**Kick-off: tilt-and-turn platform for the sensor calibration benches**

Our plant's automation team needs a small stepper-driven parallel motion platform. It raises and tilts a plate, and a shaft on top turns the sensor under test. The benches now use hand-set wedges, which are slow and don't repeat. We will build ten a year, for our own lines.

**Load and motion**
- It carries 0.5 kg, centred on the shaft, with its centre of mass up to 30 mm above the tip.
- Level rise is 60 mm, at 150 mm/s at mid height.
- Tilt is 25° in any direction at mid height.
- The top shaft turns endlessly at 720°/s.
- At switch-on the platform must know its height and tilt without a reference run.
- A stop or a power failure must let the load down gently, never drop it.

**Fit**
- The base stays within 250 x 250 mm; loose cables may reach past it.
- The shaft's tip is never more than 210 mm above the bench, because a lamp hood hangs there.
- Mass is at most 2.2 kg without the controller, as one person moves it between benches.
- The sensor nests have a 5 mm bore, 7 mm deep, with a set screw for a flat. They run on batteries.
- The controller is a separate box with a D-sub 25 for power and a D-sub 9 for signals. It gives 24 V and 45 W, and can keep the drives fed for 3 s after a stop.

**Duty and surroundings**
Two shifts, with short moves and long holds. The room is dry and clean, at 20 to 25 °C.

**Cost**
Aim for 2,500 euros a unit in parts and shop time, without the controller.

**Shop**
We have CNC lathes and mills, a press brake, a laser, welding, printers and an electronics bench. Outside suppliers do castings, mouldings, gears, circuit boards, springs and plating.

**Design reasoning**

## What one leg may have to carry

The payload is 0.5 kg, and I allow 0.13 kg for the plate, its joints and the yaw motor. Together they weigh 0.63 x 9.81 = 6.2 N.

With the balls on a 40 mm radius, the common centre of mass lies about 42 mm above their plane. At 25° of tilt it moves 42 x sin 25° = 18 mm sideways, which is almost over the edge of the balls' triangle. The far ball is then nearly unloaded, and braking can pull it upward. So I size every leg for the whole 6.2 N, and the joints must hold both ways.

## Three cranks under the plate

| Option | At the brief's limits | Result |
|---|---|---|
| Six cranks, full six-axis motion | 2 phases x 1.5² x 2.8 Ω = 12.6 W a motor, 76 W for six | Over 45 W with the same motors, and twice the drives to pay for |
| Three upright screw jacks | 60 stroke + 52 motor + 30 for end joints = 142 mm closed, 202 open; with 21.5 to the shaft's tip, 224 mm | Over 210 mm |
| The same with a self-locking 2 mm lead | 150 / 2 = 75 rev/s | Too fast for a stepper |
| Three cranks and links, yaw motor on the plate | 38 W for the crank motors, tip at 184 mm | Chosen |

Equal crank angles lift the plate and unequal ones tilt it. Three legs leave a small sideways drift as the plate tilts, which the controller has to know about.

The crank is 35 mm and the link 75 mm. A 30 mm crank would give barely the 60 mm of rise; 35 mm gives 70 mm. The knees work inward, over the middle of the base.

## Room for a crank to point straight down

Each crank's axis lies 48.5 mm from the centre and 52.5 mm above the bench. The link's eye dips to 52.5 - 35 - 6 = 11.5 mm above the bench, so the base has a slot under each crank and stands on 28 mm feet. The motors can then sit low, 0.9 mm clear of the plate, and the boards go underneath.

The three motors lie in a pinwheel. A coupling and a separate bearing block would add about 40 mm to each drive and bring the base to about 260 mm across. The crank therefore sits directly on the motor's shaft.

## What the crank drives must give

- **Torque:** 6.2 N x 0.035 m = 0.22 N m at a level crank. The 35 mm stepper gives 0.3 N m running and 0.4 N m holding. At a standstill 70% current leaves 0.28 N m.
- **Speed:** 150 mm/s over 35 mm is 4.3 rad/s, or 246°/s. The drive is rated for 360°/s.
- **Motor bearings:** the link pulls 39.9 mm ahead of the front bearing, and the bearings are 43.3 mm apart. The front one carries 6.2 x 83.2 / 43.3 = 12 N.
- **Shaft:** 6.2 x 39.9 = 247 N mm gives about 20 MPa in 5 mm.
- **Crank's grip:** an M3 screw at 0.6 N m presses on the flat with about 1000 N. Its tip's 1.2 mm radius holds 1.2 N m, three times the motor's best.

An absolute encoder sits between each bracket and crank, so no reference run is needed.

## Knees with hardly any play, balls that swing far

Each knee has two flanged 4 x 8 x 3 bearings on a 4 mm shoulder screw, in single shear. The lever to the screw's M3 thread is 5.9 mm, so there the load along the link bends it with 6.2 x 5.9 / 1.34 = 27 MPa. Side loads at the ball, 75 mm away, and the screw's tightening add to this and have to be worked out before release; a wider knee with a fork is the way out if they are too much. The bearings are bonded while clamped against their spacer, so tolerances don't preload them.

At 25° of tilt the raised ball swings about 37°. Common rod ends allow 15 to 25°. I use an 8 mm ball stud in an acetal socket that swings 50°, of which the controller allows 45°. A wave spring presses a cup on the ball with (2.82 - 1.8) x 13.4 = 14 N. The parts' scatter leaves at least 9 N, over the 6.2 N load, so the ball stays on its seat until wear and creep reach (9 - 6.2) / 13.4 = 0.2 mm.

## The turning shaft

A round, flat stepper hangs under the top plate, with 8 mm of its 5 mm shaft above it for the nest. For a 60 mm disc of 0.5 kg, the 0.045 N m running torque gives 0.045 / 0.000225 = 200 rad/s², so 720°/s takes under 0.1 s.

## Pieces for ten sets a year

No piece gets a forming tool or a mould, because ten sets a year can't repay one within the cost aim.

| Piece | Material | Process | What the process asks |
|---|---|---|---|
| Base plate | Aluminium 6061-T6, 6 mm | Laser, then drill, ream and tap | Flat profile, rounded inner corners |
| Motor bracket, crank | Aluminium 6061-T6 | Mill | Cutter radii in pockets and at ears |
| Link | Aluminium 6061-T6 | Turn, then mill eye and flats | Eye fits inside 14 mm bar |
| Foot, knee spacer | Stainless steel 303 | Turn | Plain round shapes |
| Socket, ball cup | Acetal | Turn; socket also milled | Ball goes in from above |
| Socket plug | Acetal | Mill | Rounded triangle |
| Top plate | Brass C260 | Mill from 8 mm plate | Two set-ups, rounded steps |
| Boards | FR4 | Etch and solder | Connectors at the edges |

The base weighs about 0.37 kg. In steel it would add 0.7 kg and bring the platform to 2.5 kg. The brass top plate is stiffer than aluminium at 2 mm thick, and costs nearly 40 g.

Bought parts include the motors, encoders, bearings, ball studs, springs, shoulder screws, connectors, three relays and a printed label.

## Leads that stay out of the sweep

Motor leads run over each motor's outer side, down a slot at the base's edge and underneath to their board, the two longer runs in clips. Each encoder's lead leaves a flat adapter board, 2.1 mm behind the crank's arm. Motor power and encoder signals have separate boards and D-subs, so the signals share no cable with the chopped currents. The yaw leads arch from the plate to the base in a springy sleeve.

## Stopping, and the brakes it needs

Three holding brakes would add cost and length. Instead the controller parks the plate level, with the cranks near bottom dead centre, within the 3 s that it has. Three relays then short the motors' windings. This damps a fall but holds nothing. So before release each crank motor must after all give way to one with a spring-applied brake at its back, which closes without power, holds more than 0.22 N m and can be released by hand to let the load down, tried with a full, tilted load and the power cut. Whether three of them fit beside the yaw cable, into the 30 mm and 0.3 kg still free, and into the 45 W that the motors alone can use up, has to be worked out. The model still has the motors without brakes.

## Building and servicing

1. Fit dowels, feet, label and boards to the base.
2. Build each drive aside: motor, bracket, encoder, crank. Set it on its two dowels and plug in its adapter.
3. Bond the knee bearings, and set each link to 75 mm with the stud's lock nut.
4. Screw the yaw motor and the three legs under the top plate.
5. Pin each link to its crank, lay the leads and store the encoder offsets.

With the knee screw out, one more screw frees a crank, which slides off by hand for a new encoder or motor.

## Check against the brief

| Target | Verdict |
|---|---|
| 0.5 kg, 30 mm above the tip | Met by calculation: 0.22 of 0.28 N m at a standstill; acceleration to be tested |
| Rise 60 mm | Met: 70 mm |
| Rise at 150 mm/s | 220 mm/s at rated crank speed; to be tested loaded |
| Tilt 25° | Estimate 30° or more at mid height; to be tested |
| Endless turn, 720°/s | To be tested |
| Height and tilt known at switch-on | Met: absolute encoders on the crank shafts, which sweep 270°, under one turn |
| Settings that repeat | An encoder step is 0.05 mm at the knee; the plate itself to be measured |
| Gentle descent | Stop button and failing supply: to be tested. All three drives lost at once: missed |
| Base within 250 x 250 mm | Met without brakes: about 205 x 220 mm |
| Tip at most 210 mm up | Met: 184 mm |
| Mass 2.2 kg | Estimate 1.8 to 1.9 kg without brakes; to be weighed |
| 24 V, 45 W | Rated at 45 W without brakes, so over it with them open unless the motors take less; to be measured |
| Nest and controller connections | Met: 8 mm of 5 mm shaft with a flat, D-sub 25 and D-sub 9. But 1 mm is left under a nest, so one over 38 mm wide there needs the yaw motor's 1.65 mm screw heads sunk |
| Two shifts, 20 to 25 °C | Ball seats and yaw leads need an endurance run. Motor temperature to be tested, with the heat of the open brakes; the estimate without them is under 65 °C, and under 57 °C for the base. That is too hot to carry it by, so a label on the base, over the power connector, says to switch it off and let it cool first |
| 2,500 euros | Not costed; to be added up before release. Three legs, direct drive and no forming tools serve it; the brakes add to it |

Weak spots, of which the first two stay open:
- If all drives fail together, a tilted load tips until the ball necks land on their sockets.
- Only the base stops a crank, and only the controller keeps the balls within 45°. Stops on the single cranks can't limit their mix, so ball necks and sockets that bear a crank pushing with the motor's full 0.4 N m have to be worked out.
- The yaw shaft has no encoder and counts steps from where it starts; the brief asks only for height and tilt.
- The ball joints have no boots, which suits only a clean room.

design.py (build123d, millimetres) builds the pieces and their assembly, and ends with product, the parts list, where each made piece names the folder of its shop programs. Its other words: bodies: what moves as one, the first standing still; joins: how the copies of a body hold; joints: a tree, each at 0 in the pose drawn; loops: pins that close a linkage; cables: drawn only; order: each copy with the way it comes from, and how far; show: about six seconds of the product at work; yearly: how many are made in a year; spec: the ratings, loads, sizes and flows of such a product; drives: what moves each axis; tools: tool points with their payload. Part 1 of 2:

FILE: design.py
"""Three-legged motion platform: three steppers turn cranks that lift and tilt a plate with a yaw motor."""

import math

from build123d import *


# ---------------------------------------------------------------- linkage
LEGS = (0, 120, 240)
AXIS_OFFSET = 48.5  # centre line to a motor's axis
AXIS_RISE = 18.5  # top of the base to a motor's axis
FACE_OFFSET = 35.5  # a leg's plane to its motor's face
CRANK_LENGTH = 35
LINK_LENGTH = 75  # knee to ball centre
BALL_CIRCLE = 40  # radius
CRANK_ANGLES = (45.5, 103, 118)  # 0 points outward, 90 up, 180 inward
CRANK_LIMITS = (15, 285)  # the controller's; the sweep is free of cables from the base's top at -21 to the slot's end at 302
CRANK_MIDDLE = 195  # the legs are coupled: two cranks go here before the third runs from end to end
YAW_ANGLE = 105

# ---------------------------------------------------------------- screws
M2, M3, M4, M6 = 2, 3, 4, 6
PITCH = {M2: 0.4, M3: 0.5, M4: 0.7, M6: 1}
CLEAR = {M2: 2.2, M3: 3.4, M6: 6.6}
CAP_HEAD = {M2: (3.8, 1.5), M3: (5.5, 2.5), M6: (10, 5)}  # ISO 4762: across, key
LEAD_IN, EDGE_BREAK = 0.3, 0.2
DRILL_POINT = 140

# ---------------------------------------------------------------- base and feet
BASE_T = 6
FOOT_D, FOOT_H = 12.7, 28
FOOT_THREAD, FOOT_DRILL = 13, 17  # depths
FOOT_AT = (50, -85.5)
FOOT_SCREW = 16  # length
BASE_TOP = FOOT_H + BASE_T
AXIS_Z = BASE_TOP + AXIS_RISE
BASE_SIDE, TAB_END = 79.3, 92.7
BASE_CORNERS = [(23.5, -105, 0), (31.3, -103, 0), (60.5, -97, 28), (77, -72, 13), (TAB_END, -72, 5), (TAB_END, -26, 5), (BASE_SIDE, -23.5, 10)]  # x, y, radius
CRANK_SLOT = (-11.3, 18.7, -70.5)  # its two sides and its end
CRANK_SLOT_R = (3, 10)  # at its end, at the middle of the base
WIRE_SLOT_X, WIRE_SLOT_Y, WIRE_SLOT_W = (13, 41), -86.7, 7
WIRE_GAP_X, WIRE_GAP_R = (22.8, 31.3), (1, 4.5)
SPARE_AT, SPARE_D = (39.2, -14), 6.6
DOWEL_D, DOWEL_L, DOWEL_SPAN, DOWEL_PROUD = 3, 10, 15, 4
DOWEL_PRESS, DOWEL_SLIP = 2.98, 3.03
UNDER_THREAD, UNDER_DRILL = 4.2, 5  # depths of the blind holes for boards and clips
LABEL, LABEL_R, LABEL_AT = (30, 24, 0.25), 2, (62, -10)  # warns of the hot base, over the power connector

# ---------------------------------------------------------------- stepper, NEMA 14 face
MOTOR_W, MOTOR_L, MOTOR_CHAMFER = 35.2, 52, 1.6
CAP_BLEND, CAP_EDGE_R = 1.5, 0.7
MOTOR_HOLES = 26
PILOT_D, PILOT_H = 21.96, 2
SHAFT_D, SHAFT_L, FLAT_L, FLAT_AT = 4.99, 24, 15, 2
FRONT_CAP, REAR_CAP, CAP_LUG = 7.6, 6.7, 2.2
STACK_L = MOTOR_L - FRONT_CAP - REAR_CAP
STACK_CORNER_D, STACK_NOTCH = 42, 1.2
SEAM_PITCH, SEAM = 1, (0.4, 0.03)  # wide, deep: a seam under the paint at every second lamination
CAP_HOLE = 8
TIE_L, TIE_HEAD, TIE_HOLE, TIE_SINK_D, TIE_SINK = 44.4, (5.5, 2.1), 3.2, 6.2, 2.2
GROMMET = (8.5, 5.5, 0.8)  # wide, long, proud
GROMMET_Z = -MOTOR_L + REAR_CAP - GROMMET[1] / 2
STATOR_BORE, ROTOR_D, ROTOR_TEETH, TOOTH_DEPTH = 19.2, 19, 50, 0.5
POLES, POLE_W, SHOE_R, SHOE_W, YOKE = 8, 3.4, 10.7, 5.8, 15.3
COIL_FROM, COIL_TO, COIL_BUILD, LINER = 11.3, 14.6, 1.8, 0.6
CAP_ROOM, CAP_DEPTH = 16.1, 4.4
MOTOR_BEARING = (13, 4, 7.6)  # 695: outside, width, inner ring
MOTOR_BEARING_Z = (-6.4, -49.7)
WAVE_T = 0.6
ROTOR_STACK, ROTOR_MAGNET, ROTOR_GAP = 8.4, 1.2, 1

# ---------------------------------------------------------------- motor bracket
BRACKET_T, BRACKET_W, BRACKET_TOP, BRACKET_CHAMFER = 6.3, 38, 19, 1
EAR_W, EAR_H, EAR_SPAN, EAR_ROOT, EAR_FILLET = 11, 9.5, 53, 20.3, 2.6
PILOT_BORE, PILOT_DEPTH, SHAFT_HOLE = 22, 2.3, 8  # NEMA 14 pilot
SINK_D, SINK_DEPTH = 6, 3.8
DOWEL_DEPTH, DOWEL_SLOT = 5.2, 0.6
WASHER = (3.2, 9, 0.8)  # ISO 7093
MOTOR_SCREW, BRACKET_SCREW = 6, 16  # lengths

# ---------------------------------------------------------------- encoder
ENC_W, ENC_H, ENC_R, ENC_NOSE = 28.6, 10.3, 15.2, 13.9
ENC_END, ENC_CORNER, ENC_TAIL, ENC_TAIL_W = 17, 5.5, 22.8, 16
ENC_BASE_H, ENC_FLOOR, ENC_WALL, ENC_BEVEL, ENC_EYE = 3, 1.2, 0.8, 0.9, 14
ENC_HOLES, ENC_SCREW = 16, 5
ENC_BOARD_Z, ENC_BOARD_T = 4.6, 1
LATCH_W, LATCH_T, LATCH_H, BARB = 7, 0.9, 9.4, (4, 0.5, 3.6)
BARB_Z = 6.4
HEADER = (5.4, 13.2, 6.2)
HEADER_ROOM = (3.8, 11, 4.8)
HEADER_X = ENC_TAIL - HEADER[0] / 2
HEADER_TOP = ENC_BOARD_Z + ENC_BOARD_T + HEADER[2]
CONTACTS, CONTACT_PITCH, CONTACT_W, CONTACT_TAIL, CONTACT_FOOT, HEADER_SLOT = 7, 1.27, 0.6, 1.2, 1.2, (0.8, 3.4)
HEADER_PIN, HEADER_CHAMFER = (0.46, 3.4), 0.7  # its pins: across, high
CHEEK = (1.5, 1.2)  # the cover's ribs beside the header: proud, thick
LATCH_RIB, TAIL_CHAMFER = 1, 1.4  # the cover's ribs beside the rear latch; the corners of the encoder's board
# The header (Samtec TFM-107) opens toward the crank, so its mate is a board-mount socket on a flat adapter, 2.1 clear of the arm.
# The lead plugs in below the header and leaves square to the shaft, so that it doesn't pull on the 14 sprung contacts that hold the adapter
ADAPTER_W, ADAPTER_T, ADAPTER_Y, ADAPTER_R = 8, 0.8, (-6, 17), 0.8  # its ends, downward from the header's middle
ADAPTER_GAP, ADAPTER_PORT = 0.5, (0.7, 12)  # over the header; where the lead's socket stands

# ---------------------------------------------------------------- crank: heights count from the hub's back
CRANK_W, ARM_WIDTH = 11.7, 11.2
CRANK_BACK = 17  # a leg's plane to the hub's back
HUB_H, HUB_TAIL, HUB_TAIL_W = 10, 7.3, 7
ARM_FROM, ARM_TO, ARM_RIM, ARM_POCKET, POCKET_R, POCKET_BLEND = 3, 8, 1.8, 1.5, 1.6, 0.5
BOSS_FROM, BOSS_TAPER, BOSS_TO, BOSS_TIP_D = 1.5, 8.2, 12.6, 9.6
LAND_D, LAND_H = 5.4, 0.3  # as wide as the bearing's inner ring; the knee screw is tightened to 0.5 N m
COLLAR_D, COLLAR_H = 8.5, 1.5  # carries the bore on to the encoder, so that it takes 7 of the shaft
HUB_BORE = 5  # H7, a dry sliding fit on the NEMA 14 shaft: with its screw loosened the crank comes off by hand
HUB_DEPTH = SHAFT_L - FACE_OFFSET + CRANK_BACK
# The hub screw's tip bears on the shaft's flat, and its head stands clear. At 0.6 N m it presses with 1000 N, and holds 1.2 N m either way without rocking.
HUB_SCREW, HUB_SCREW_Z = 6, 2.9
PIN_SEAT, PIN_SEAT_DEPTH = 4, 2.9

# ---------------------------------------------------------------- knee and link
KNEE_BEARING = (4, 8, 3)  # MF84
FLANGE_D, FLANGE_T, INNER_RING_D = 9.2, 0.6, 5.4
EYE_D, EYE_W, EYE_BLEND, EYE_NECK = 12, 6.9, 4.5, 5.6
# Bearings and spacer are clamped on a mandrel while their retaining compound sets in the eye, so no tolerance preloads them.
EYE_BORE, FLANGE_GAP = 8.03, 0.05
GLUE_GROOVE = (8.8, 1.2)  # across, wide: takes three times the compound that the two rings wipe ahead of them
KNEE_HALF = EYE_W / 2 + FLANGE_GAP + FLANGE_T
SPACER_D, SPACER_BORE, SPACER_L = 6, 4.1, 2 * (KNEE_HALF - KNEE_BEARING[2])  # 1 clear of the eye all round; the screw's tip finds its chamfer
PIN_HEAD = (6.5, 3)
PIN_D, PIN_L, PIN_THREAD = 3.99, 10, 7
LINK_BAR, SHANK_D, SHANK_FROM, SHANK_TO, FLARE_R = 14, 5, 10, 36, 6.5
HEAD_D, HEAD_FROM, HEAD_TO, HEAD_CHAMFER = 11, 41, 61.5, 0.4
FLATS, FLATS_TO, FLATS_BLEND = 9, 55.5, 1
STUD_THREAD, STUD_DRILL = 10, 13  # depths

# ---------------------------------------------------------------- ball joint: heights count from the ball's centre
BALL_D, STUD_L = 8, 21
NECK_D = (2.5, 3.2)  # at the ball, at the thread
BALL_SWING = 50  # all round, until the neck lies along the funnel; the controller allows 45
NUT_AF, NUT_H = 7, 3.2
NECK_L = LINK_LENGTH - HEAD_TO - NUT_H
SOCKET_D, SOCKET_TOP, SOCKET_LAND = 25.4, 6, 1
SOCKET_WAIST, SOCKET_TIP, SOCKET_BOTTOM = 21.8, 17.6, -5
SEAT_D = 8.1
SOCKET_SCREWS = 8.3  # radius
SOCKET_SCREW = 6  # length
INSERT_D, INSERT_L, INSERT_DEPTH = 4, 4, 5
ARCH_W, ARCH_TOP = 4, -1.6
# A wave spring under the plug presses a cup on to the greased ball with 14 N. The parts' scatter moves the ball by 0.3 at most,
# which leaves 9 to 18 N, and the spring follows wear for 1 mm. A boss on the plug stops the ball before the spring is solid
SPRING_D, SPRING_BORE, SPRING_FREE, SPRING_FITTED, SPRING_RATE = 7.6, 6, 2.82, 1.8, 13.4  # for a bore of 8; the rate in N/mm
CUP_D, CUP_BOTTOM, CUP_TOP, CUP_HOLE = 8.04, 1.7, 3.2, 5.4
STOP_D, STOP_GAP = 4, 0.4
PLUG_BOTTOM = CUP_TOP + SPRING_FITTED
PLUG_FLOOR = PLUG_BOTTOM - 0.2  # of its pocket; the spring holds the plug up against the top plate
STOP_Z = BALL_D / 2 + STOP_GAP
PLUG_RIM, PLUG_PLAY = 1.3, 0.05  # its flange, which lies in the socket
KEY_INRADIUS, KEY_R, KEY_H, KEY_PLAY = 3.2, 0.8, 1.3, 0.1

# ---------------------------------------------------------------- top plate: heights count from the balls' plane
TOP_T, TOP_STEP = 2, 5.5
LOBE_Z = SOCKET_TOP + TOP_T
DECK_Z = LOBE_Z + TOP_STEP
TOP_INRADIUS, ARM_W, LOBE_R, HUB_R = 29.5, 5.8, 12.8, 18.3
TOP_FILLET, WINDOW_R = 3, 3.3
STEP_FROM, STEP_ANGLE, STEP_R = 19.5, 55, 2
TOP_EAR_AT, TOP_EAR_R, TOP_EAR_HOLE = 32, 4.8, 3
TAB_R, TAB_ROOT_W = 3.7, 10
TOP_BORE, TOP_HOLE = 20, 3.2

# ---------------------------------------------------------------- yaw motor, round NEMA 14 face
YAW_D, YAW_L, YAW_FRONT, YAW_BAND = 36.5, 12.5, 5.2, 1.6
YAW_HOLES, YAW_EAR_W, YAW_EAR_T, YAW_EAR_ANGLE = 43.85, 7, 2, -30
YAW_PILOT, YAW_SHAFT, YAW_FLAT = (16, 1.5), 10, 5
YAW_SCREW = 4  # fills the thread of the motor's ear and ends flush with it
YAW_STACK, YAW_STACK_D, YAW_WALL = 5, 34.5, 0.9
YAW_BEARING, YAW_BEARING_Z = (10, 3, 6.6), (-2.5, -11.9)  # MR105
YAW_STACK_Z = -YAW_FRONT - YAW_BAND / 2

# ---------------------------------------------------------------- boards: motors under the first drive, feedback under the second
BOARD = (48, 70, 1.6)
BOARD_R, BOARD_HOLES, BOARD_HOLE = 2, (40, 62), 3.2
BOARD_AT, BOARD_GAP, BOARD_SCREW = (55, -29), 5, 10
NOTCH_W = 15  # leaves room for an M6 nut or a stand-off under the base's spare hole
FEEDBACK, FEEDBACK_AT, FEEDBACK_HOLES = (36, 46, BOARD[2]), (62, -43), [(3.5, -10), (3.5, 10)]
XH = dict(pins=4, pitch=2.5, hole=0.95, pin=0.64, width=12.4, height=6.1, back=2.3, mouth=9.2, depth=6)  # JST S4B-XH-A
PH = dict(pins=6, pitch=2, hole=0.75, pin=0.5, width=13.9, height=4.8, back=1.35, mouth=6.25, depth=4.8)  # JST S6B-PH-K
SH = dict(pins=6, pitch=1, width=8, height=2.9, back=1.7, mouth=2.55, depth=3)  # JST SM06B-SRSS-TB, on the encoders' adapters
PLUG_WALL, PLUG_PROUD, PLUG_GRIP, PIN_TAIL = 0.8, 1.5, 0.04, 3.4
MOTOR_PORTS = [(8, 180), (7, 0), (-6, 180), (-8, 0)]  # along the edge, and the edge: legs 1 to 3, yaw
ENCODER_PORTS = [(0, -90), (-15, -90), (15, -90)]
DSUB_25, DSUB_9 = dict(pins=25, lugs=47.1, body=53.1, shell=39), dict(pins=9, lugs=25, body=30.8, shell=17)  # IEC 60807
DSUB_PITCH, DSUB_ROWS, DSUB_SET_BACK, DSUB_HOLE = 2.77, 2.84, 7.78, 1
DSUB_BODY, DSUB_SHELL = (9.6, 12.5), (8.4, 6.4)
DSUB_POST = (4.8, 4.8, 2.85)  # 4-40 screw locks: across flats, length, thread
RELAY, RELAYS_AT = (10, 6, 5.7), [(4, -12), (4, 0), (4, 12)]  # K1 to K3, between the connector board's sockets

# ---------------------------------------------------------------- leads and their clips
LEAD_D = 1.5
SIGNAL_D, SIGNAL_BEND, SIGNAL_VEER, SLEEVE_D = 2, 6.8, 1, 3
CLIP_BORE, CLIP_REACH, CLIP_SCREW = 6.4, 7, 5  # the P-clips that are screwed under the base
SLOT_CLIP = (4, -79.5, 90)  # x, y and the way from its screw to its loop: holds the cables off the end of each crank's sweep
CLIPS = [*[(leg, *SLOT_CLIP) for leg in range(3)], (2, 57, 9, 145), (2, 50, -27, 165), (1, 57, 3, -55), (1, 29.5, -17.5, 0)]  # in that leg's frame
CLAMP_W, CLAMP_T, CLAMP_REACH, CLAMP_TAIL = 6, 0.8, 6, 3.5  # the P-clips at the ends of the yaw cable's loop
CLAMP_RISE, CLIP_RISE = CLAMP_T + SLEEVE_D / 2, CLAMP_T + CLIP_BORE / 2
CLAMP_SPACER, CLAMP_SCREWS = 8, (12, 6)  # under the top plate; the screws' lengths there and at the base
CLAMP_Y, CLAMP_THREAD, CLAMP_DRILL = -59, 6, 8  # in the base's edge, behind the second motor
YAW_LEAD_Z = -CLAMP_SPACER - CLAMP_RISE

UP = (Align.CENTER, Align.CENTER, Align.MIN)
DOWN = (Align.CENTER, Align.CENTER, Align.MAX)


# ================================================================ shared sketches and features
def polar(radius, angle):
    return radius * math.cos(math.radians(angle)), radius * math.sin(math.radians(angle))


def turned(x, y, angle):
    c, s = polar(1, angle)
    return x * c - y * s, x * s + y * c


def nearest(sketch, *points):
    return [sketch.vertices().sort_by_distance((*p, 0))[0] for p in points]


def point_length(d):
    return d / 2 / math.tan(math.radians(DRILL_POINT / 2))


def blind_hole(d, depth, lead_in=LEAD_IN):
    """A drilled hole from z = 0 down, with its chamfer and the drill's point."""
    with BuildPart() as hole:
        with BuildSketch(Plane.XZ):
            Polygon((0, 0), (0, -depth - point_length(d)), (d / 2, -depth), (d / 2, -lead_in), (d / 2 + lead_in, 0), align=None)
        revolve(axis=Axis.Z)
    return hole.part


def countersink(d):
    """The lead-in of a hole whose mouth is at z = 0."""
    with BuildPart() as cone:
        Cone(d / 2, d / 2 + LEAD_IN, LEAD_IN, align=DOWN)
    return cone.part


def ring(outside, bore, height):
    with BuildPart() as part:
        Cylinder(outside / 2, height, align=UP)
        Hole(bore / 2)
    return part.part


def hexagon(across_flats):
    with BuildSketch() as sketch:
        RegularPolygon(across_flats / 2, 6, major_radius=False)
    return sketch.sketch


# ================================================================ base
def base_outline():
    corners = [(*turned(x, y, leg), r) for leg in LEGS for x, y, r in BASE_CORNERS]
    left, right, end = CRANK_SLOT
    crotch = (right, (right * math.cos(math.radians(120)) - left) / -math.sin(math.radians(120)))
    with BuildSketch() as sketch:
        Polygon(*[c[:2] for c in corners], align=None)
        for x, y, r in corners:
            if r:
                fillet(nearest(sketch, (x, y)), r)
        for leg in LEGS:
            with Locations(Rot(0, 0, leg)):
                with Locations(((left + right) / 2, (end + right) / 2 - right / 4)):
                    Rectangle(right - left, right / 2 - end, mode=Mode.SUBTRACT)
                with Locations((sum(WIRE_SLOT_X) / 2, WIRE_SLOT_Y)):
                    SlotOverall(WIRE_SLOT_X[1] - WIRE_SLOT_X[0], WIRE_SLOT_W, mode=Mode.SUBTRACT)
                with Locations((WIRE_GAP_X[0], WIRE_SLOT_Y)):
                    Rectangle(WIRE_GAP_X[1] - WIRE_GAP_X[0], 30, align=(Align.MIN, Align.MAX), mode=Mode.SUBTRACT)
        rounds = [((left, end), CRANK_SLOT_R[0]), ((right, end), CRANK_SLOT_R[0]), (crotch, CRANK_SLOT_R[1])]
        rounds += [((x, WIRE_SLOT_Y - WIRE_SLOT_W / 2), WIRE_GAP_R[0]) for x in WIRE_GAP_X]
        rounds += [((x, BASE_CORNERS[1][1]), WIRE_GAP_R[1]) for x in WIRE_GAP_X]
        for spot, r in rounds:
            fillet(nearest(sketch, *[turned(*spot, leg) for leg in LEGS]), r)
    return sketch.sketch


BRACKET_X = FACE_OFFSET - BRACKET_T / 2
BRACKET_HOLES = [turned(BRACKET_X, -AXIS_OFFSET + s * EAR_SPAN / 2, leg) for leg in LEGS for s in (-1, 1)]
DOWEL_HOLES = [turned(BRACKET_X, -AXIS_OFFSET + s * DOWEL_SPAN / 2, leg) for leg in LEGS for s in (-1, 1)]
FOOT_HOLES = [turned(*FOOT_AT, leg) for leg in LEGS]
SPARE_HOLES = [turned(*SPARE_AT, leg) for leg in LEGS]
BOARD_POSTS = [(BOARD_AT[0] + i * BOARD_HOLES[0] / 2, BOARD_AT[1] + j * BOARD_HOLES[1] / 2) for i in (-1, 1) for j in (-1, 1)]
BOARD_POSTS += [turned(FEEDBACK_AT[0] + x, FEEDBACK_AT[1] - y, LEGS[1]) for x, y in FEEDBACK_HOLES]
CLIP_SEATS = [Rot(0, 0, LEGS[leg]) * Pos(x, y) * Rot(0, 0, heading) * Pos(-CLIP_REACH, 0) for leg, x, y, heading in CLIPS]
CLIP_HOLES = [tuple(seat.position)[:2] for seat in CLIP_SEATS]
CLAMP_SEAT = Rot(0, 0, LEGS[1]) * Plane((TAB_END, CLAMP_Y, BASE_T / 2), x_dir=(0, -1, 0), z_dir=(1, 0, 0)).location


def make_base_plate():
    with BuildPart() as plate:
        extrude(base_outline(), BASE_T)
        for holes, d in ((FOOT_HOLES, CLEAR[M6]), (SPARE_HOLES, SPARE_D), (BRACKET_HOLES, M3), (DOWEL_HOLES, DOWEL_PRESS)):
            with Locations(*holes):
                Hole(d / 2)
        with Locations(*BOARD_POSTS, *CLIP_HOLES):
            Cylinder((M3 - PITCH[M3]) / 2, UNDER_DRILL, align=UP, mode=Mode.SUBTRACT)
            Cylinder(M3 / 2, UNDER_THREAD, align=UP, mode=Mode.SUBTRACT)
        with Locations(*[(x, y, BASE_T) for x, y in DOWEL_HOLES]):
            add(countersink(DOWEL_PRESS), mode=Mode.SUBTRACT)
        with Locations(CLAMP_SEAT):
            add(blind_hole(M3 - PITCH[M3], CLAMP_DRILL), mode=Mode.SUBTRACT)
            Hole(M3 / 2, CLAMP_THREAD)
    return plate.part


def make_foot():
    with BuildPart() as foot:
        Cylinder(FOOT_D / 2, FOOT_H, align=UP)
        chamfer(foot.edges().filter_by(GeomType.CIRCLE), LEAD_IN)
        with Locations((0, 0, FOOT_H)):
            add(blind_hole(M6 - PITCH[M6], FOOT_DRILL), mode=Mode.SUBTRACT)
            Hole(M6 / 2, FOOT_THREAD)
    return foot.part


# ================================================================ motor bracket: the motor's face is z = 0, y is up
def bracket_outline():
    with BuildSketch() as sketch:
        with Locations((0, -AXIS_RISE)):
            Rectangle(BRACKET_W, AXIS_RISE + BRACKET_TOP, align=(Align.CENTER, Align.MIN))
            Rectangle(EAR_SPAN + EAR_W + 1, EAR_H, align=(Align.CENTER, Align.MIN))
        chamfer(sketch.vertices().group_by(Axis.Y)[-1], BRACKET_CHAMFER)
        fillet(nearest(sketch, (BRACKET_W / 2, EAR_H - AXIS_RISE), (-BRACKET_W / 2, EAR_H - AXIS_RISE)), EAR_FILLET)
    return sketch.sketch


def ear_outline():
    """The bracket from below: the plate, and an ear that widens at 45 degrees at each end."""
    swell = (EAR_W - BRACKET_T) / 2
    side = [(EAR_ROOT, BRACKET_T / 2), (EAR_ROOT + swell, EAR_W / 2), (EAR_SPAN / 2, EAR_W / 2)]
    half = [(-x, y) for x, y in side[::-1]] + side
    with BuildSketch() as sketch:
        Polygon(*[(x, -y) for x, y in half], *half[::-1], align=None)
        with GridLocations(EAR_SPAN, 0, 2, 1):
            Circle(EAR_W / 2)
        fillet(nearest(sketch, *[(i * EAR_ROOT, j * BRACKET_T / 2) for i in (-1, 1) for j in (-1, 1)]), EAR_FILLET)
    return sketch.sketch


def dowel_slot():
    with BuildSketch() as sketch:
        with Locations((DOWEL_SPAN / 2, 0)):
            SlotCenterToCenter(DOWEL_SLOT, DOWEL_SLIP)
    return sketch.sketch


def make_motor_bracket():
    """One dowel locates it in a hole, the other clocks it in a slot."""
    sole = Plane((0, -AXIS_RISE, BRACKET_T / 2), x_dir=(1, 0, 0), z_dir=(0, -1, 0))
    with BuildPart() as bracket:
        extrude(bracket_outline(), 2 * EAR_W, both=True)
        extrude(sole * ear_outline(), -2 * BRACKET_W, mode=Mode.INTERSECT)
        Hole(SHAFT_HOLE / 2)
        Cylinder(PILOT_BORE / 2, PILOT_DEPTH, align=UP, mode=Mode.SUBTRACT)
        add(countersink(PILOT_BORE), rotation=(180, 0, 0), mode=Mode.SUBTRACT)
        with Locations((0, 0, BRACKET_T)):
            with GridLocations(MOTOR_HOLES, MOTOR_HOLES, 2, 2):
                CounterBoreHole(CLEAR[M3] / 2, SINK_D / 2, SINK_DEPTH)
                add(countersink(SINK_D), mode=Mode.SUBTRACT)
            with GridLocations(0, ENC_HOLES, 1, 2):
                Hole(M2 / 2)
        with Locations(sole):
            with GridLocations(EAR_SPAN, 0, 2, 1):
                Hole(CLEAR[M3] / 2, EAR_H)
            with Locations((-DOWEL_SPAN / 2, 0)):
                add(blind_hole(DOWEL_SLIP, DOWEL_DEPTH), mode=Mode.SUBTRACT)
        extrude(sole * dowel_slot(), -DOWEL_PROUD - 0.5, mode=Mode.SUBTRACT)
    return bracket.part


# ================================================================ crank: x runs to the knee, z to the link
def hub_outline():
    """Round toward the arm, with a flat tail for the screw."""
    corner = math.hypot(HUB_TAIL, HUB_TAIL_W / 2)
    x, y = polar(CRANK_W / 2, math.degrees(math.atan2(HUB_TAIL_W / 2, -HUB_TAIL) - math.acos(CRANK_W / 2 / corner)))
    with BuildSketch() as sketch:
        with BuildLine():
            Polyline((x, y), (-HUB_TAIL, HUB_TAIL_W / 2), (-HUB_TAIL, -HUB_TAIL_W / 2), (x, -y))
            ThreePointArc((x, -y), (CRANK_W / 2, 0), (x, y))
        make_face()
    return sketch.sketch


def arm_outline():
    with BuildSketch() as sketch:
        Rectangle(CRANK_LENGTH, ARM_WIDTH, align=(Align.MIN, Align.CENTER))
    return sketch.sketch


def arm_pocket():
    with BuildSketch() as sketch:
        Rectangle(CRANK_LENGTH, ARM_WIDTH - 2 * ARM_RIM, align=(Align.MIN, Align.CENTER))
        with Locations((0, 0), (CRANK_LENGTH, 0)):
            Circle(CRANK_W / 2 + LEAD_IN, mode=Mode.SUBTRACT)
        fillet(sketch.vertices().filter_by(lambda v: abs(v.Y) > 1), POCKET_R)
    return sketch.sketch


def make_crank():
    with BuildPart() as pocket:
        extrude(Pos(0, 0, ARM_TO) * arm_pocket(), -ARM_POCKET)
        fillet(pocket.edges().group_by(Axis.Z)[0], POCKET_BLEND)
        mirror(about=Plane.XY.offset((ARM_FROM + ARM_TO) / 2))
    with BuildPart() as crank:
        extrude(Pos(0, 0, ARM_FROM) * arm_outline(), ARM_TO - ARM_FROM)
        extrude(hub_outline(), HUB_H)
        with Locations((CRANK_LENGTH, 0, BOSS_FROM)):
            Cylinder(CRANK_W / 2, BOSS_TAPER - BOSS_FROM, align=UP)
        with Locations((CRANK_LENGTH, 0, BOSS_TAPER)):
            Cone(CRANK_W / 2, BOSS_TIP_D / 2, BOSS_TO - BOSS_TAPER, align=UP)
        with Locations((CRANK_LENGTH, 0, BOSS_TO)):
            Cylinder(LAND_D / 2, LAND_H, align=UP)
        add(pocket.part, mode=Mode.SUBTRACT)
        with Locations((0, 0, -COLLAR_H)):
            Cylinder(COLLAR_D / 2, COLLAR_H, align=UP)
            Cylinder(HUB_BORE / 2, COLLAR_H + HUB_DEPTH, align=UP, mode=Mode.SUBTRACT)
            add(countersink(HUB_BORE), rotation=(180, 0, 0), mode=Mode.SUBTRACT)
        with Locations((CRANK_LENGTH, 0, BOSS_FROM)):
            add(countersink(M3), rotation=(180, 0, 0), mode=Mode.SUBTRACT)
        with Locations((CRANK_LENGTH, 0, BOSS_TO + LAND_H)):
            add(blind_hole(PIN_SEAT, PIN_SEAT_DEPTH), mode=Mode.SUBTRACT)
            Hole(M3 / 2)
        with Locations(Plane.YZ.offset(-HUB_TAIL)):
            with Locations((0, HUB_SCREW_Z)):
                Cylinder(M3 / 2, HUB_TAIL, align=UP, mode=Mode.SUBTRACT)
    return crank.part


# ================================================================ link: x runs to the ball, z is the knee's axis
def link_profile():
    """The turned blank, as radius over length."""
    shank, head, blank = SHANK_D / 2, HEAD_D / 2, LINK_BAR / 2
    flare = shank + FLARE_R - math.sqrt(FLARE_R**2 - (HEAD_FROM - SHANK_TO) ** 2)
    with BuildSketch() as sketch:
        with BuildLine():
            Polyline((HEAD_TO, 0), (-blank, 0), (-blank, blank), (SHANK_FROM - blank + shank, blank))
            RadiusArc((SHANK_FROM - blank + shank, blank), (SHANK_FROM, shank), shank - blank)
            Line((SHANK_FROM, shank), (SHANK_TO, shank))
            RadiusArc((SHANK_TO, shank), (HEAD_FROM, flare), -FLARE_R)
            Polyline((HEAD_FROM, flare), (HEAD_FROM + head - flare, head), (HEAD_TO - HEAD_CHAMFER, head), (HEAD_TO, head - HEAD_CHAMFER), (HEAD_TO, 0))
        make_face()
    return sketch.sketch


def eye_outline():
    with BuildSketch() as sketch:
        Circle(EYE_D / 2)
        Rectangle(SHANK_FROM, EYE_NECK, align=(Align.MIN, Align.CENTER))
        fillet(nearest(sketch, (EYE_D / 2, EYE_NECK / 2), (EYE_D / 2, -EYE_NECK / 2)), EYE_BLEND)
    return sketch.sketch


def make_link():
    with BuildPart() as eye_waste:
        with Locations((SHANK_FROM - 1, 0)):
            Box(2 * LINK_BAR, 2 * LINK_BAR, 2 * LINK_BAR, align=(Align.MAX, Align.CENTER, Align.CENTER))
        extrude(eye_outline(), EYE_W / 2, both=True, mode=Mode.SUBTRACT)
    with BuildPart() as flat_waste:
        with Locations((SHANK_TO, 0, FLATS / 2)):
            Box(FLATS_TO - SHANK_TO, HEAD_D, HEAD_D, align=(Align.MIN, Align.CENTER, Align.MIN))
        fillet(flat_waste.edges().group_by(Axis.Z)[0].sort_by(Axis.X)[-1], FLATS_BLEND)
    with BuildPart() as link:
        revolve(link_profile(), Axis.X)
        add(eye_waste.part, mode=Mode.SUBTRACT)
        Hole(EYE_BORE / 2)
        Cylinder(GLUE_GROOVE[0] / 2, GLUE_GROOVE[1], mode=Mode.SUBTRACT)
        for side in (0, 180):
            with Locations(Rot(side, 0, 0)):
                add(flat_waste.part, mode=Mode.SUBTRACT)
                with Locations((0, 0, EYE_W / 2)):
                    add(countersink(EYE_BORE), mode=Mode.SUBTRACT)
        with Locations(Plane.YZ.offset(HEAD_TO)):
            add(blind_hole(M4 - PITCH[M4], STUD_DRILL), mode=Mode.SUBTRACT)
            Hole(M4 / 2, STUD_THREAD)
    return link.part


def make_knee_spacer():
    """Its lands bear on the inner rings only."""
    with BuildPart() as spacer:
        Cylinder(SPACER_D / 2, SPACER_L - 2 * LAND_H)
        Cylinder(LAND_D / 2, SPACER_L)
        Hole(SPACER_BORE / 2)
        chamfer(spacer.edges().filter_by(GeomType.CIRCLE).group_by(SortBy.RADIUS)[0], EDGE_BREAK)
    return spacer.part


# ================================================================ ball joint: the ball's centre is the origin
NECK_FROM = math.sqrt(BALL_D**2 - NECK_D[0] ** 2) / 2
# The funnel is the neck's flank at full swing, and the seat meets the ball at the mouth.
MOUTH_R, MOUTH_Z = turned(NECK_D[0] / 2, -NECK_FROM, BALL_SWING)
FUNNEL_SLOPE = math.tan(math.radians(BALL_SWING) + math.atan2((NECK_D[1] - NECK_D[0]) / 2, NECK_L - NECK_FROM))
FUNNEL_R = MOUTH_R + FUNNEL_SLOPE * (MOUTH_Z - SOCKET_BOTTOM)
SEAT_Z = MOUTH_Z + math.sqrt(SEAT_D**2 / 4 - MOUTH_R**2)


def socket_profile():
    rim = (SOCKET_D / 2, SOCKET_TOP - SOCKET_LAND)
    with BuildSketch() as sketch:
        with BuildLine():
            Polyline((SEAT_D / 2, SEAT_Z), (SEAT_D / 2, SOCKET_TOP), (SOCKET_D / 2, SOCKET_TOP), rim)
            ThreePointArc(rim, (SOCKET_WAIST / 2, 0), (SOCKET_TIP / 2, SOCKET_BOTTOM))
            Polyline((SOCKET_TIP / 2, SOCKET_BOTTOM), (FUNNEL_R, SOCKET_BOTTOM), (MOUTH_R, MOUTH_Z))
            RadiusArc((MOUTH_R, MOUTH_Z), (SEAT_D / 2, SEAT_Z), -SEAT_D / 2)
        make_face()
    return sketch.sketch


def key_outline(grown=0):
    with BuildSketch() as sketch:
        RegularPolygon(KEY_INRADIUS + grown, 3, major_radius=False, rotation=90)
        fillet(sketch.vertices(), KEY_R + grown)
    return sketch.sketch


SOCKET_HOLES = [polar(SOCKET_SCREWS, leg - 90) for leg in LEGS]


def make_socket():
    # An arch opens the skirt under each screw; it stops short of the insert's hole, to leave no feather edge
    with BuildPart() as arch:
        with Locations((0, 0, ARCH_TOP - ARCH_W / 2)):
            Sphere(ARCH_W / 2)
            Cylinder(ARCH_W / 2, -SOCKET_BOTTOM, align=DOWN)
            Cylinder(ARCH_W / 2, SOCKET_SCREWS, align=UP, rotation=(0, 90, 0))
            Box(SOCKET_SCREWS, ARCH_W, -SOCKET_BOTTOM, align=(Align.MIN, Align.CENTER, Align.MAX))
    with BuildPart() as socket:
        revolve(Plane.XZ * socket_profile(), Axis.Z)
        extrude(Pos(0, 0, PLUG_FLOOR) * key_outline(PLUG_RIM + PLUG_PLAY), SOCKET_TOP - PLUG_FLOOR, mode=Mode.SUBTRACT)
        chamfer(socket.faces().sort_by(Axis.Z)[-1].inner_wires()[0].edges(), LEAD_IN)
        with PolarLocations(SOCKET_SCREWS, len(LEGS), -90):
            add(arch.part, mode=Mode.SUBTRACT)
            with Locations((0, 0, SOCKET_TOP)):
                add(blind_hole(INSERT_D, INSERT_DEPTH), mode=Mode.SUBTRACT)
    return socket.part


def make_ball_cup():
    """A ring that bears on the ball round its crown, with the spring on its back; the room above it holds the grease."""
    with BuildPart() as cup:
        with Locations((0, 0, CUP_BOTTOM)):
            Cylinder(CUP_D / 2, CUP_TOP - CUP_BOTTOM, align=UP)
        chamfer(cup.edges().group_by(Axis.Z)[0], EDGE_BREAK)
        Sphere(BALL_D / 2, mode=Mode.SUBTRACT)
        Hole(CUP_HOLE / 2)
    return cup.part


def make_socket_plug():
    """Its three-cornered flange lies in the socket and its head in the top plate: it locates and clocks the one on the other."""
    with BuildPart() as plug:
        extrude(Pos(0, 0, PLUG_BOTTOM) * key_outline(PLUG_RIM), SOCKET_TOP - PLUG_BOTTOM)
        extrude(Pos(0, 0, SOCKET_TOP) * key_outline(-KEY_PLAY), KEY_H)
        chamfer(plug.edges().group_by(Axis.Z)[-1], LEAD_IN)
        with Locations((0, 0, STOP_Z)):
            Cylinder(STOP_D / 2, PLUG_BOTTOM - STOP_Z, align=UP)
    return plug.part


# ================================================================ top plate
LOBES = [polar(BALL_CIRCLE, leg - 90) for leg in LEGS]
LOBE_HOLES = [(x + u, y + v) for x, y in LOBES for u, v in SOCKET_HOLES]
DECK_HOLES = [polar(YAW_HOLES / 2, YAW_EAR_ANGLE + 60 * i) for i in range(6)]
CLAMP_HOLE = DECK_HOLES[2]  # tapped for the yaw cable's clamp
TOP_EARS = [polar(TOP_EAR_AT, leg + 90) for leg in LEGS]


def top_outline():
    with BuildSketch() as sketch:
        RegularPolygon(TOP_INRADIUS, 3, major_radius=False, rotation=-90)
        Circle(BALL_CIRCLE, mode=Mode.INTERSECT)
        with Locations(*LOBES):
            Circle(LOBE_R)
        with Locations(*TOP_EARS):
            Circle(TOP_EAR_R)
        fillet([v for line in sketch.edges().filter_by(GeomType.LINE) for v in line.vertices()], TOP_FILLET)
    return sketch.sketch


def top_windows():
    with BuildSketch() as sketch:
        RegularPolygon(TOP_INRADIUS - ARM_W - WINDOW_R, 3, major_radius=False, rotation=-90)
        Circle(HUB_R + WINDOW_R, mode=Mode.SUBTRACT)
        with Locations(*LOBES):
            Circle(LOBE_R + WINDOW_R, mode=Mode.SUBTRACT)
        offset(amount=WINDOW_R)
    return sketch.sketch


def hub_with_tabs():
    with BuildSketch() as sketch:
        Circle(HUB_R)
        root, tip = HUB_R - 2, YAW_HOLES / 2
        lean = math.degrees(math.atan2(TAB_ROOT_W / 2 - TAB_R, tip - root))
        across, along = polar(TAB_R, lean)
        for leg in LEGS:
            with Locations(Rot(0, 0, leg)):
                Polygon((TAB_ROOT_W / 2, -root), (-TAB_ROOT_W / 2, -root), (-across, -tip - along), (across, -tip - along), align=None)
                with Locations((0, -tip)):
                    Circle(TAB_R)
        fillet(nearest(sketch, *[turned(s * TAB_ROOT_W / 2, -root - 1, leg) for leg in LEGS for s in (-1, 1)]), TOP_FILLET)
    return sketch.sketch


def step_section(upper):
    """The room above (or below) one arm, as height over y: flat, down the slope, flat again."""
    outer, inner = STEP_R + TOP_T, STEP_R
    first, second = (outer, inner) if upper else (inner, outer)
    half, run = math.tan(math.radians(STEP_ANGLE / 2)), TOP_STEP / math.tan(math.radians(STEP_ANGLE))
    high = DECK_Z if upper else DECK_Z - TOP_T
    crest = (-STEP_FROM - first * half, high)
    toe = (crest[0] - run, high - TOP_STEP)
    far, back = 2 * BALL_CIRCLE, DECK_Z + 1 if upper else 0
    with BuildSketch() as sketch:
        Polygon((far, high), crest, toe, (-far, toe[1]), (-far, back), (far, back), align=None)
        fillet(nearest(sketch, crest), first)
        fillet(nearest(sketch, toe), second)
    return sketch.sketch


def make_top_plate():
    """Of one thickness, milled from plate: its six arms step down to the lobes, past the tabs between them."""
    with BuildPart() as hollow:
        for leg in LEGS:
            extrude(Rot(0, 0, leg) * (Plane.YZ * step_section(False)), 2 * BALL_CIRCLE, both=True, mode=Mode.INTERSECT if leg else Mode.ADD)
    with BuildPart() as plate:
        extrude(Pos(0, 0, SOCKET_TOP) * top_outline(), DECK_Z - SOCKET_TOP)
        extrude(top_windows(), DECK_Z, mode=Mode.SUBTRACT)
        for leg in LEGS:
            extrude(Rot(0, 0, leg) * (Plane.YZ * step_section(True)), 2 * BALL_CIRCLE, both=True, mode=Mode.SUBTRACT)
        add(hollow.part, mode=Mode.SUBTRACT)
        extrude(Pos(0, 0, DECK_Z) * hub_with_tabs(), -TOP_T)
        Hole(TOP_BORE / 2)
        with Locations(*LOBE_HOLES):
            Hole(CLEAR[M3] / 2)
        with Locations(*[hole for hole in DECK_HOLES if hole != CLAMP_HOLE]):
            Hole(TOP_HOLE / 2)
        with Locations(CLAMP_HOLE):
            Hole(M3 / 2)
        with Locations(*TOP_EARS):
            Hole(TOP_EAR_HOLE / 2)
        for x, y in LOBES:
            extrude(Pos(x, y) * key_outline(), DECK_Z, mode=Mode.SUBTRACT)
    return plate.part


# ================================================================ steppers: the face is z = 0, the shaft points to +z
def octagon(apothem):
    with BuildSketch() as sketch:
        RegularPolygon(apothem, POLES, major_radius=False, rotation=180 / POLES)
    return sketch.sketch


def motor_square():
    with BuildSketch() as sketch:
        Rectangle(MOTOR_W, MOTOR_W)
        chamfer(sketch.vertices(), MOTOR_CHAMFER)
        fillet(sketch.vertices(), CAP_BLEND)
    return sketch.sketch


def cap_lugs():
    with BuildSketch() as sketch:
        add(motor_square())
        Circle(STACK_CORNER_D / 2, mode=Mode.SUBTRACT)
    return sketch.sketch


def stator_window():
    """What is punched out of a lamination: the bore, and the slots between eight toothed poles."""
    with BuildSketch() as shoes:
        Circle(SHOE_R)
        with BuildSketch(mode=Mode.INTERSECT):
            with PolarLocations(SHOE_R, POLES):
                Rectangle(4, SHOE_W)
    with BuildSketch() as sketch:
        add(octagon(YOKE))
        add(shoes.sketch, mode=Mode.SUBTRACT)
        with PolarLocations(SHOE_R - 1, POLES):
            Rectangle(YOKE, POLE_W, align=(Align.MIN, Align.CENTER), mode=Mode.SUBTRACT)
        Circle(STATOR_BORE / 2)
        tooth = 360 / ROTOR_TEETH
        with Locations(*[Rot(0, 0, 360 / POLES * p + tooth * (t - 1.5)) * Pos(STATOR_BORE / 2, 0) for p in range(POLES) for t in range(4)]):
            Rectangle(2 * TOOTH_DEPTH, 0.65)
    return sketch.sketch


def rotor_lamination():
    tooth = 360 / ROTOR_TEETH
    form = ((0, TOOTH_DEPTH), (0.1, 0), (0.5, 0), (0.6, TOOTH_DEPTH))
    with BuildSketch() as sketch:
        Polygon(*[polar(ROTOR_D / 2 - down, tooth * (i + share)) for i in range(ROTOR_TEETH) for share, down in form], align=None)
    return sketch.sketch


def coils(stack):
    """Eight coils round poles of that length, and the ring of wire that links them; z = 0 is the stack's middle."""
    inside = (POLE_W + LINER, stack + 2 * LINER)
    with BuildPart() as winding:
        for pole in range(POLES):
            with BuildSketch(Plane(Rot(0, 0, 360 / POLES * pole) * Plane.YZ.offset(COIL_FROM).location)):
                RectangleRounded(inside[0] + 2 * COIL_BUILD, inside[1] + 2 * COIL_BUILD, COIL_BUILD)
                Rectangle(*inside, mode=Mode.SUBTRACT)
            extrude(amount=COIL_TO - COIL_FROM)
        with Locations((0, 0, -inside[1] / 2 - COIL_BUILD)):
            add(ring(2 * COIL_TO - 1, 2 * COIL_TO - 2.4, LINER))
    return winding.part


def make_stepper_front_cap():
    outside, width, _ = MOTOR_BEARING
    with BuildPart() as cap:
        extrude(motor_square(), -FRONT_CAP)
        extrude(Pos(0, 0, -FRONT_CAP) * cap_lugs(), -CAP_LUG)
        Cylinder(PILOT_D / 2, PILOT_H, align=UP)
        chamfer(cap.edges().group_by(Axis.Z)[-1], LEAD_IN)
        extrude(Pos(0, 0, -FRONT_CAP) * octagon(CAP_ROOM), CAP_DEPTH, mode=Mode.SUBTRACT)
        Cylinder(outside / 2 + 1.8, -MOTOR_BEARING_Z[0], align=DOWN)
        with Locations((0, 0, MOTOR_BEARING_Z[0])):
            Cylinder(outside / 2, width, align=UP, mode=Mode.SUBTRACT)
        Hole(CAP_HOLE / 2)
        with GridLocations(MOTOR_HOLES, MOTOR_HOLES, 2, 2):
            Hole(M3 / 2)
    return cap.part


def make_stepper_rear_cap():
    outside, width, _ = MOTOR_BEARING
    with BuildPart() as cap:
        extrude(Pos(0, 0, -MOTOR_L) * motor_square(), REAR_CAP)
        fillet(cap.edges().group_by(Axis.Z)[0], CAP_EDGE_R)
        extrude(Pos(0, 0, REAR_CAP - MOTOR_L) * cap_lugs(), CAP_LUG)
        extrude(Pos(0, 0, REAR_CAP - MOTOR_L) * octagon(CAP_ROOM), -CAP_DEPTH, mode=Mode.SUBTRACT)
        with Locations((0, 0, MOTOR_BEARING_Z[1] - WAVE_T)):
            Cylinder(outside / 2 + 1.8, width + WAVE_T, align=UP)
            Cylinder(outside / 2, width + WAVE_T, align=UP, mode=Mode.SUBTRACT)
        with Locations((0, MOTOR_W / 2, GROMMET_Z)):
            Box(GROMMET[0], 2 * (MOTOR_W / 2 - CAP_ROOM), GROMMET[1], mode=Mode.SUBTRACT)
        with Locations(Pos(0, 0, -MOTOR_L) * Rot(180, 0, 0)):
            Hole(CAP_HOLE / 2)
            add(countersink(CAP_HOLE), mode=Mode.SUBTRACT)
            with GridLocations(MOTOR_HOLES, MOTOR_HOLES, 2, 2):
                CounterBoreHole(TIE_HOLE / 2, TIE_SINK_D / 2, TIE_SINK)
    return cap.part


def stack_outline():
    """A square with round corners, and a notch where each corner leaves a side."""
    side = math.sqrt(STACK_CORNER_D**2 - MOTOR_W**2) / 2
    with BuildSketch() as sketch:
        Rectangle(MOTOR_W, MOTOR_W)
        Circle(STACK_CORNER_D / 2, mode=Mode.INTERSECT)
        with Locations(*[turned(MOTOR_W / 2, s * side, 90 * quarter) for quarter in range(4) for s in (-1, 1)]):
            Circle(STACK_NOTCH / 2, mode=Mode.SUBTRACT)
    return sketch.sketch


def seam_sections(skin):
    """The shallow vees between laminations, at that distance from the axis."""
    wide, deep = SEAM
    with BuildSketch(Plane.XZ) as sketch:
        with Locations(*[(skin, -FRONT_CAP - SEAM_PITCH * k) for k in range(1, round(STACK_L / SEAM_PITCH))]):
            Polygon((-deep, 0), (deep, -wide), (deep, wide), align=None)
    return sketch.sketch


def make_stepper_stator():
    with BuildPart() as seams:
        extrude(seam_sections(MOTOR_W / 2), MOTOR_W / 2, both=True)
    with BuildPart() as stator:
        with BuildSketch(Plane.XY.offset(-FRONT_CAP)):
            add(stack_outline())
            add(stator_window(), mode=Mode.SUBTRACT)
            with GridLocations(MOTOR_HOLES, MOTOR_HOLES, 2, 2):
                Circle(TIE_HOLE / 2, mode=Mode.SUBTRACT)
        extrude(amount=-STACK_L)
        with PolarLocations(0, 4):
            add(seams.part, mode=Mode.SUBTRACT)
        revolve(seam_sections(STACK_CORNER_D / 2), Axis.Z, mode=Mode.SUBTRACT)
    return stator.part


def make_stepper_insulator():
    """Stands on one end of the stack and carries the coils' ends."""
    rise = LINER + COIL_BUILD + 0.4
    with BuildPart() as former:
        with BuildSketch():
            add(octagon(CAP_ROOM - 0.2))
            add(octagon(COIL_TO + 0.1), mode=Mode.SUBTRACT)
            with PolarLocations(COIL_FROM - 0.1, POLES):
                Rectangle(0.9, SHOE_W, align=(Align.MAX, Align.CENTER))
        extrude(amount=rise)
        with PolarLocations(SHOE_R, POLES):
            Box(YOKE - SHOE_R, POLE_W, LINER, align=(Align.MIN, Align.CENTER, Align.MIN))
    return former.part


def make_stepper_winding():
    return coils(STACK_L)


def make_stepper_lead_board():
    with BuildPart() as board:
        with Locations((0, CAP_ROOM - 0.2, REAR_CAP - MOTOR_L - LINER - COIL_BUILD - 0.4)):
            Box(GROMMET[0] + 2, 4.5, 0.8, align=(Align.CENTER, Align.MAX, Align.MAX))
    return board.part


def make_stepper_grommet():
    wide, long, proud = GROMMET
    with BuildPart() as grommet:
        with BuildSketch(Plane.XZ.offset(-CAP_ROOM)):
            with Locations((0, GROMMET_Z)):
                Rectangle(wide, long)
                RectangleRounded(wide - 1.6, long - 2.5, 0.7, mode=Mode.SUBTRACT)
        extrude(amount=CAP_ROOM - MOTOR_W / 2 - proud)
    return grommet.part


def make_stepper_rotor():
    """Two magnets, each between two toothed stacks that are set half a tooth apart."""
    pair = 2 * ROTOR_STACK + ROTOR_MAGNET
    first = -FRONT_CAP - STACK_L / 2 - pair - ROTOR_GAP / 2
    inside = (MOTOR_BEARING_Z[1] + MOTOR_BEARING[1], MOTOR_BEARING_Z[0])
    with BuildPart() as rotor:
        with Locations((0, 0, SHAFT_L)):
            Cylinder(SHAFT_D / 2, SHAFT_L - MOTOR_BEARING_Z[1] + LEAD_IN, align=DOWN)
        chamfer(rotor.edges().filter_by(GeomType.CIRCLE), 0.5)
        with Locations((-FLAT_AT, 0, SHAFT_L)):
            Box(SHAFT_D, SHAFT_D, FLAT_L, align=(Align.MAX, Align.CENTER, Align.MAX), mode=Mode.SUBTRACT)
        with Locations((0, 0, inside[0])):
            Cylinder(MOTOR_BEARING[2] / 2 - LEAD_IN, inside[1] - inside[0], align=UP)
        for z in (first, first + pair + ROTOR_GAP):
            with Locations((0, 0, z)):
                Cylinder(ROTOR_D / 2 - 1.5, pair, align=UP)
            extrude(Pos(0, 0, z) * rotor_lamination(), ROTOR_STACK)
            extrude(Pos(0, 0, z + pair) * Rot(0, 0, 180 / ROTOR_TEETH) * rotor_lamination(), -ROTOR_STACK)
    return rotor.part


def outer_ring(outside, width, inner_d):
    with BuildPart() as part:
        add(ring(outside, inner_d + 0.1, width))
        with Locations((0, 0, 0), (0, 0, width)):
            Cylinder(outside / 2 - 0.8, 0.5, mode=Mode.SUBTRACT)
    return part.part


def make_stepper_bearing_outer():
    return outer_ring(*MOTOR_BEARING)


def make_stepper_bearing_inner():
    return ring(MOTOR_BEARING[2], SHAFT_D, MOTOR_BEARING[1])


def make_stepper_wave_washer():
    return ring(MOTOR_BEARING[0] - 0.4, MOTOR_BEARING[0] - 3.4, WAVE_T)

def make_stepper_tie_screw():
    with BuildPart() as screw:
        Cylinder(TIE_HEAD[0] / 2, TIE_HEAD[1], align=UP)
        fillet(screw.edges().group_by(Axis.Z)[-1], 1.1)
        Cylinder(M3 / 2, TIE_L, align=DOWN)
        with Locations((0, 0, TIE_HEAD[1])):
            Box(3, 0.7, 3, mode=Mode.SUBTRACT)
            Box(0.7, 3, 3, mode=Mode.SUBTRACT)
    return screw.part


def yaw_cap(cap_from, cap_to, way):
    """A cup from its closed end to its rim, stepped for the stack; way is +1 if it opens upward."""
    outside, width, _ = YAW_BEARING
    seat = YAW_BEARING_Z[way > 0]
    with BuildPart() as cap:
        with Locations((0, 0, (cap_from + cap_to) / 2)):
            Cylinder(YAW_D / 2, abs(cap_to - cap_from))
        extrude(Pos(0, 0, cap_from + way * YAW_WALL) * octagon(YOKE), way * YAW_L, mode=Mode.SUBTRACT)
        with Locations((0, 0, YAW_STACK_Z)):
            Cylinder(YAW_STACK_D / 2, YAW_STACK, mode=Mode.SUBTRACT)
        with Locations((0, 0, seat)):
            Cylinder(outside / 2 + 1.5, width if way > 0 else -seat, align=UP)
            Cylinder(outside / 2, width, align=UP, mode=Mode.SUBTRACT)
    return cap.part


def make_yaw_front_cap():
    with BuildPart() as cap:
        add(yaw_cap(0, -YAW_FRONT, -1))
        with BuildSketch():
            SlotCenterToCenter(YAW_HOLES, YAW_EAR_W, rotation=YAW_EAR_ANGLE)
            Circle(YAW_D / 2 - 1, mode=Mode.SUBTRACT)
        extrude(amount=-YAW_EAR_T)
        Cylinder(YAW_PILOT[0] / 2, YAW_PILOT[1], align=UP)
        with Locations((0, 0, YAW_BEARING_Z[0])):
            Cylinder(YAW_BEARING[0] / 2, YAW_BEARING[1], align=UP, mode=Mode.SUBTRACT)
        Hole(YAW_BEARING[2] / 2 + 0.1)
        with Locations(*DECK_HOLES[::3]):
            Hole(M3 / 2)
    return cap.part


def make_yaw_rear_cap():
    with BuildPart() as cap:
        add(yaw_cap(-YAW_L, -YAW_FRONT - YAW_BAND, 1))
        Hole(CAP_HOLE / 2)
        with Locations(Pos(CLAMP_REACH, YAW_D / 2, YAW_LEAD_Z) * Rot(90, 0, 0)):
            Cylinder(SLEEVE_D / 2 + 0.05, 10, mode=Mode.SUBTRACT)
    return cap.part


def make_yaw_stator():
    with BuildPart() as stator:
        with Locations((0, 0, YAW_STACK_Z)):
            Cylinder(YAW_STACK_D / 2, YAW_STACK)
            Cylinder(YAW_D / 2, YAW_BAND)
        extrude(stator_window(), -YAW_L, mode=Mode.SUBTRACT)
    return stator.part


def make_yaw_winding():
    return coils(YAW_STACK)


def make_yaw_rotor():
    inside = (YAW_BEARING_Z[1] + YAW_BEARING[1], YAW_BEARING_Z[0])
    with BuildPart() as rotor:
        with Locations((0, 0, YAW_SHAFT)):
            Cylinder(SHAFT_D / 2, YAW_SHAFT - YAW_BEARING_Z[1], align=DOWN)
        chamfer(rotor.edges().filter_by(GeomType.CIRCLE), 0.5)
        with Locations((-FLAT_AT, 0, YAW_SHAFT)):
            Box(SHAFT_D, SHAFT_D, YAW_FLAT, align=(Align.MAX, Align.CENTER, Align.MAX), mode=Mode.SUBTRACT)
        with Locations((0, 0, inside[0])):
            Cylinder(YAW_BEARING[2] / 2 - LEAD_IN, inside[1] - inside[0], align=UP)
        with Locations((0, 0, YAW_STACK_Z)):
            Cylinder(ROTOR_D / 2 - 1.5, YAW_STACK)
        for way in (-1, 1):
            extrude(Pos(0, 0, YAW_STACK_Z + way * ROTOR_MAGNET / 2) * Rot(0, 0, way * 90 / ROTOR_TEETH) * rotor_lamination(), way * (YAW_STACK - ROTOR_MAGNET) / 2)
    return rotor.part


def make_yaw_bearing_outer():
    return outer_ring(*YAW_BEARING)


def make_yaw_bearing_inner():
    return ring(YAW_BEARING[2], SHAFT_D, YAW_BEARING[1])


# ================================================================ encoder: its base lies on z = 0, its header toward +x
def encoder_outline(inset=0):
    half = ENC_W / 2
    with BuildSketch() as sketch:
        Circle(ENC_R - inset)
        Rectangle(2 * ENC_R, 2 * ENC_W, align=(Align.MIN, Align.CENTER))
        Polygon((-ENC_NOSE + inset, -half + inset), (ENC_END - ENC_CORNER - inset / 2, -half + inset), (ENC_END - inset, ENC_CORNER - half + inset / 2),
                (ENC_END - inset, half - ENC_CORNER - inset / 2), (ENC_END - ENC_CORNER - inset / 2, half - inset), (-ENC_NOSE + inset, half - inset), align=None, mode=Mode.INTERSECT)
    return sketch.sketch


LATCHES = [Rot(0, 0, 180) * Pos(ENC_NOSE, 0)] + [Pos(ENC_END - ENC_CORNER / 2, s * (ENC_W - ENC_CORNER) / 2) * Rot(0, 0, s * 45) for s in (-1, 1)]
OUTWARD = (Align.MIN, Align.CENTER, Align.MIN)


def make_encoder_base():
    with BuildPart() as base:
        extrude(encoder_outline(), ENC_BASE_H)
        Box(ENC_TAIL, ENC_TAIL_W, ENC_BASE_H, align=OUTWARD)
        extrude(Pos(0, 0, ENC_FLOOR) * encoder_outline(2 * ENC_WALL), ENC_BASE_H, mode=Mode.SUBTRACT)
        with Locations(*LATCHES):
            Box(LATCH_T, LATCH_W, LATCH_H, align=OUTWARD)
            with Locations((0, 0, BARB_Z)):
                Box(3 * LATCH_T, BARB[0] + 0.2, BARB[2] + 0.1, mode=Mode.SUBTRACT)
        Hole(SHAFT_HOLE / 2)
        with GridLocations(0, ENC_HOLES, 1, 2):
            Hole(CLEAR[M2] / 2)
    return base.part


def make_encoder_cover():
    wide, deep, high = BARB
    with BuildPart() as cover:
        extrude(Pos(0, 0, ENC_BASE_H) * encoder_outline(), ENC_H - ENC_BASE_H - ENC_BEVEL)
        extrude(Pos(0, 0, ENC_H - ENC_BEVEL) * encoder_outline(), ENC_BEVEL, taper=45)
        extrude(encoder_outline(ENC_WALL), ENC_H - ENC_BEVEL - 0.1, mode=Mode.SUBTRACT)
        Hole(ENC_EYE / 2)
        Box(ENC_TAIL, ENC_TAIL_W, ENC_BOARD_Z + ENC_BOARD_T, align=OUTWARD, mode=Mode.SUBTRACT)
        with Locations(*[(ENC_END - CHEEK[1] / 2, s * (ENC_TAIL_W + CHEEK[1]) / 2, ENC_BASE_H) for s in (-1, 1)]):
            Box(CHEEK[0] + CHEEK[1] / 2, CHEEK[1], ENC_H - ENC_BASE_H - ENC_BEVEL, align=OUTWARD)
        with Locations(*[(-ENC_NOSE - LATCH_T / 2, s * (LATCH_W + 2 * LATCH_RIB) / 2, ENC_BASE_H) for s in (-1, 1)]):
            Box(LATCH_T, LATCH_RIB, ENC_H - ENC_BASE_H - ENC_BEVEL, align=OUTWARD)
        for latch in LATCHES:
            with BuildSketch(Plane(latch * Plane.XZ.location)):
                Polygon((0, BARB_Z - high / 2), (deep, BARB_Z), (deep, BARB_Z + high / 2), (0, BARB_Z + high / 2), align=None)
            extrude(amount=wide / 2, both=True)
    return cover.part


def make_encoder_contacts():
    foot = ENC_BOARD_Z + ENC_BOARD_T + CONTACT_FOOT
    with BuildPart() as contacts:
        with Locations((ENC_TAIL - CONTACT_W, 0, foot)):
            with GridLocations(0, CONTACT_PITCH, 1, CONTACTS):
                Box(1.5 * CONTACT_W, CONTACT_W, CONTACT_FOOT + ENC_BOARD_T + CONTACT_TAIL, align=DOWN)
        with Locations((HEADER_X, 0, foot)):
            Box(HEADER_ROOM[0], CONTACTS * CONTACT_PITCH, CONTACT_FOOT, align=DOWN)
            with GridLocations(CONTACT_PITCH, CONTACT_PITCH, 2, CONTACTS):
                Box(HEADER_PIN[0], HEADER_PIN[0], HEADER_PIN[1], align=UP)
    return contacts.part


def make_encoder_board():
    with BuildPart() as board:
        with BuildSketch(Plane.XY.offset(ENC_BOARD_Z)) as outline:
            add(encoder_outline(ENC_WALL))
            Rectangle(ENC_TAIL, ENC_TAIL_W, align=(Align.MIN, Align.CENTER))
            chamfer(outline.vertices().group_by(Axis.X)[-1], TAIL_CHAMFER)
            Circle(5, mode=Mode.SUBTRACT)
        extrude(amount=ENC_BOARD_T)
        add(make_encoder_contacts(), mode=Mode.SUBTRACT)
    return board.part
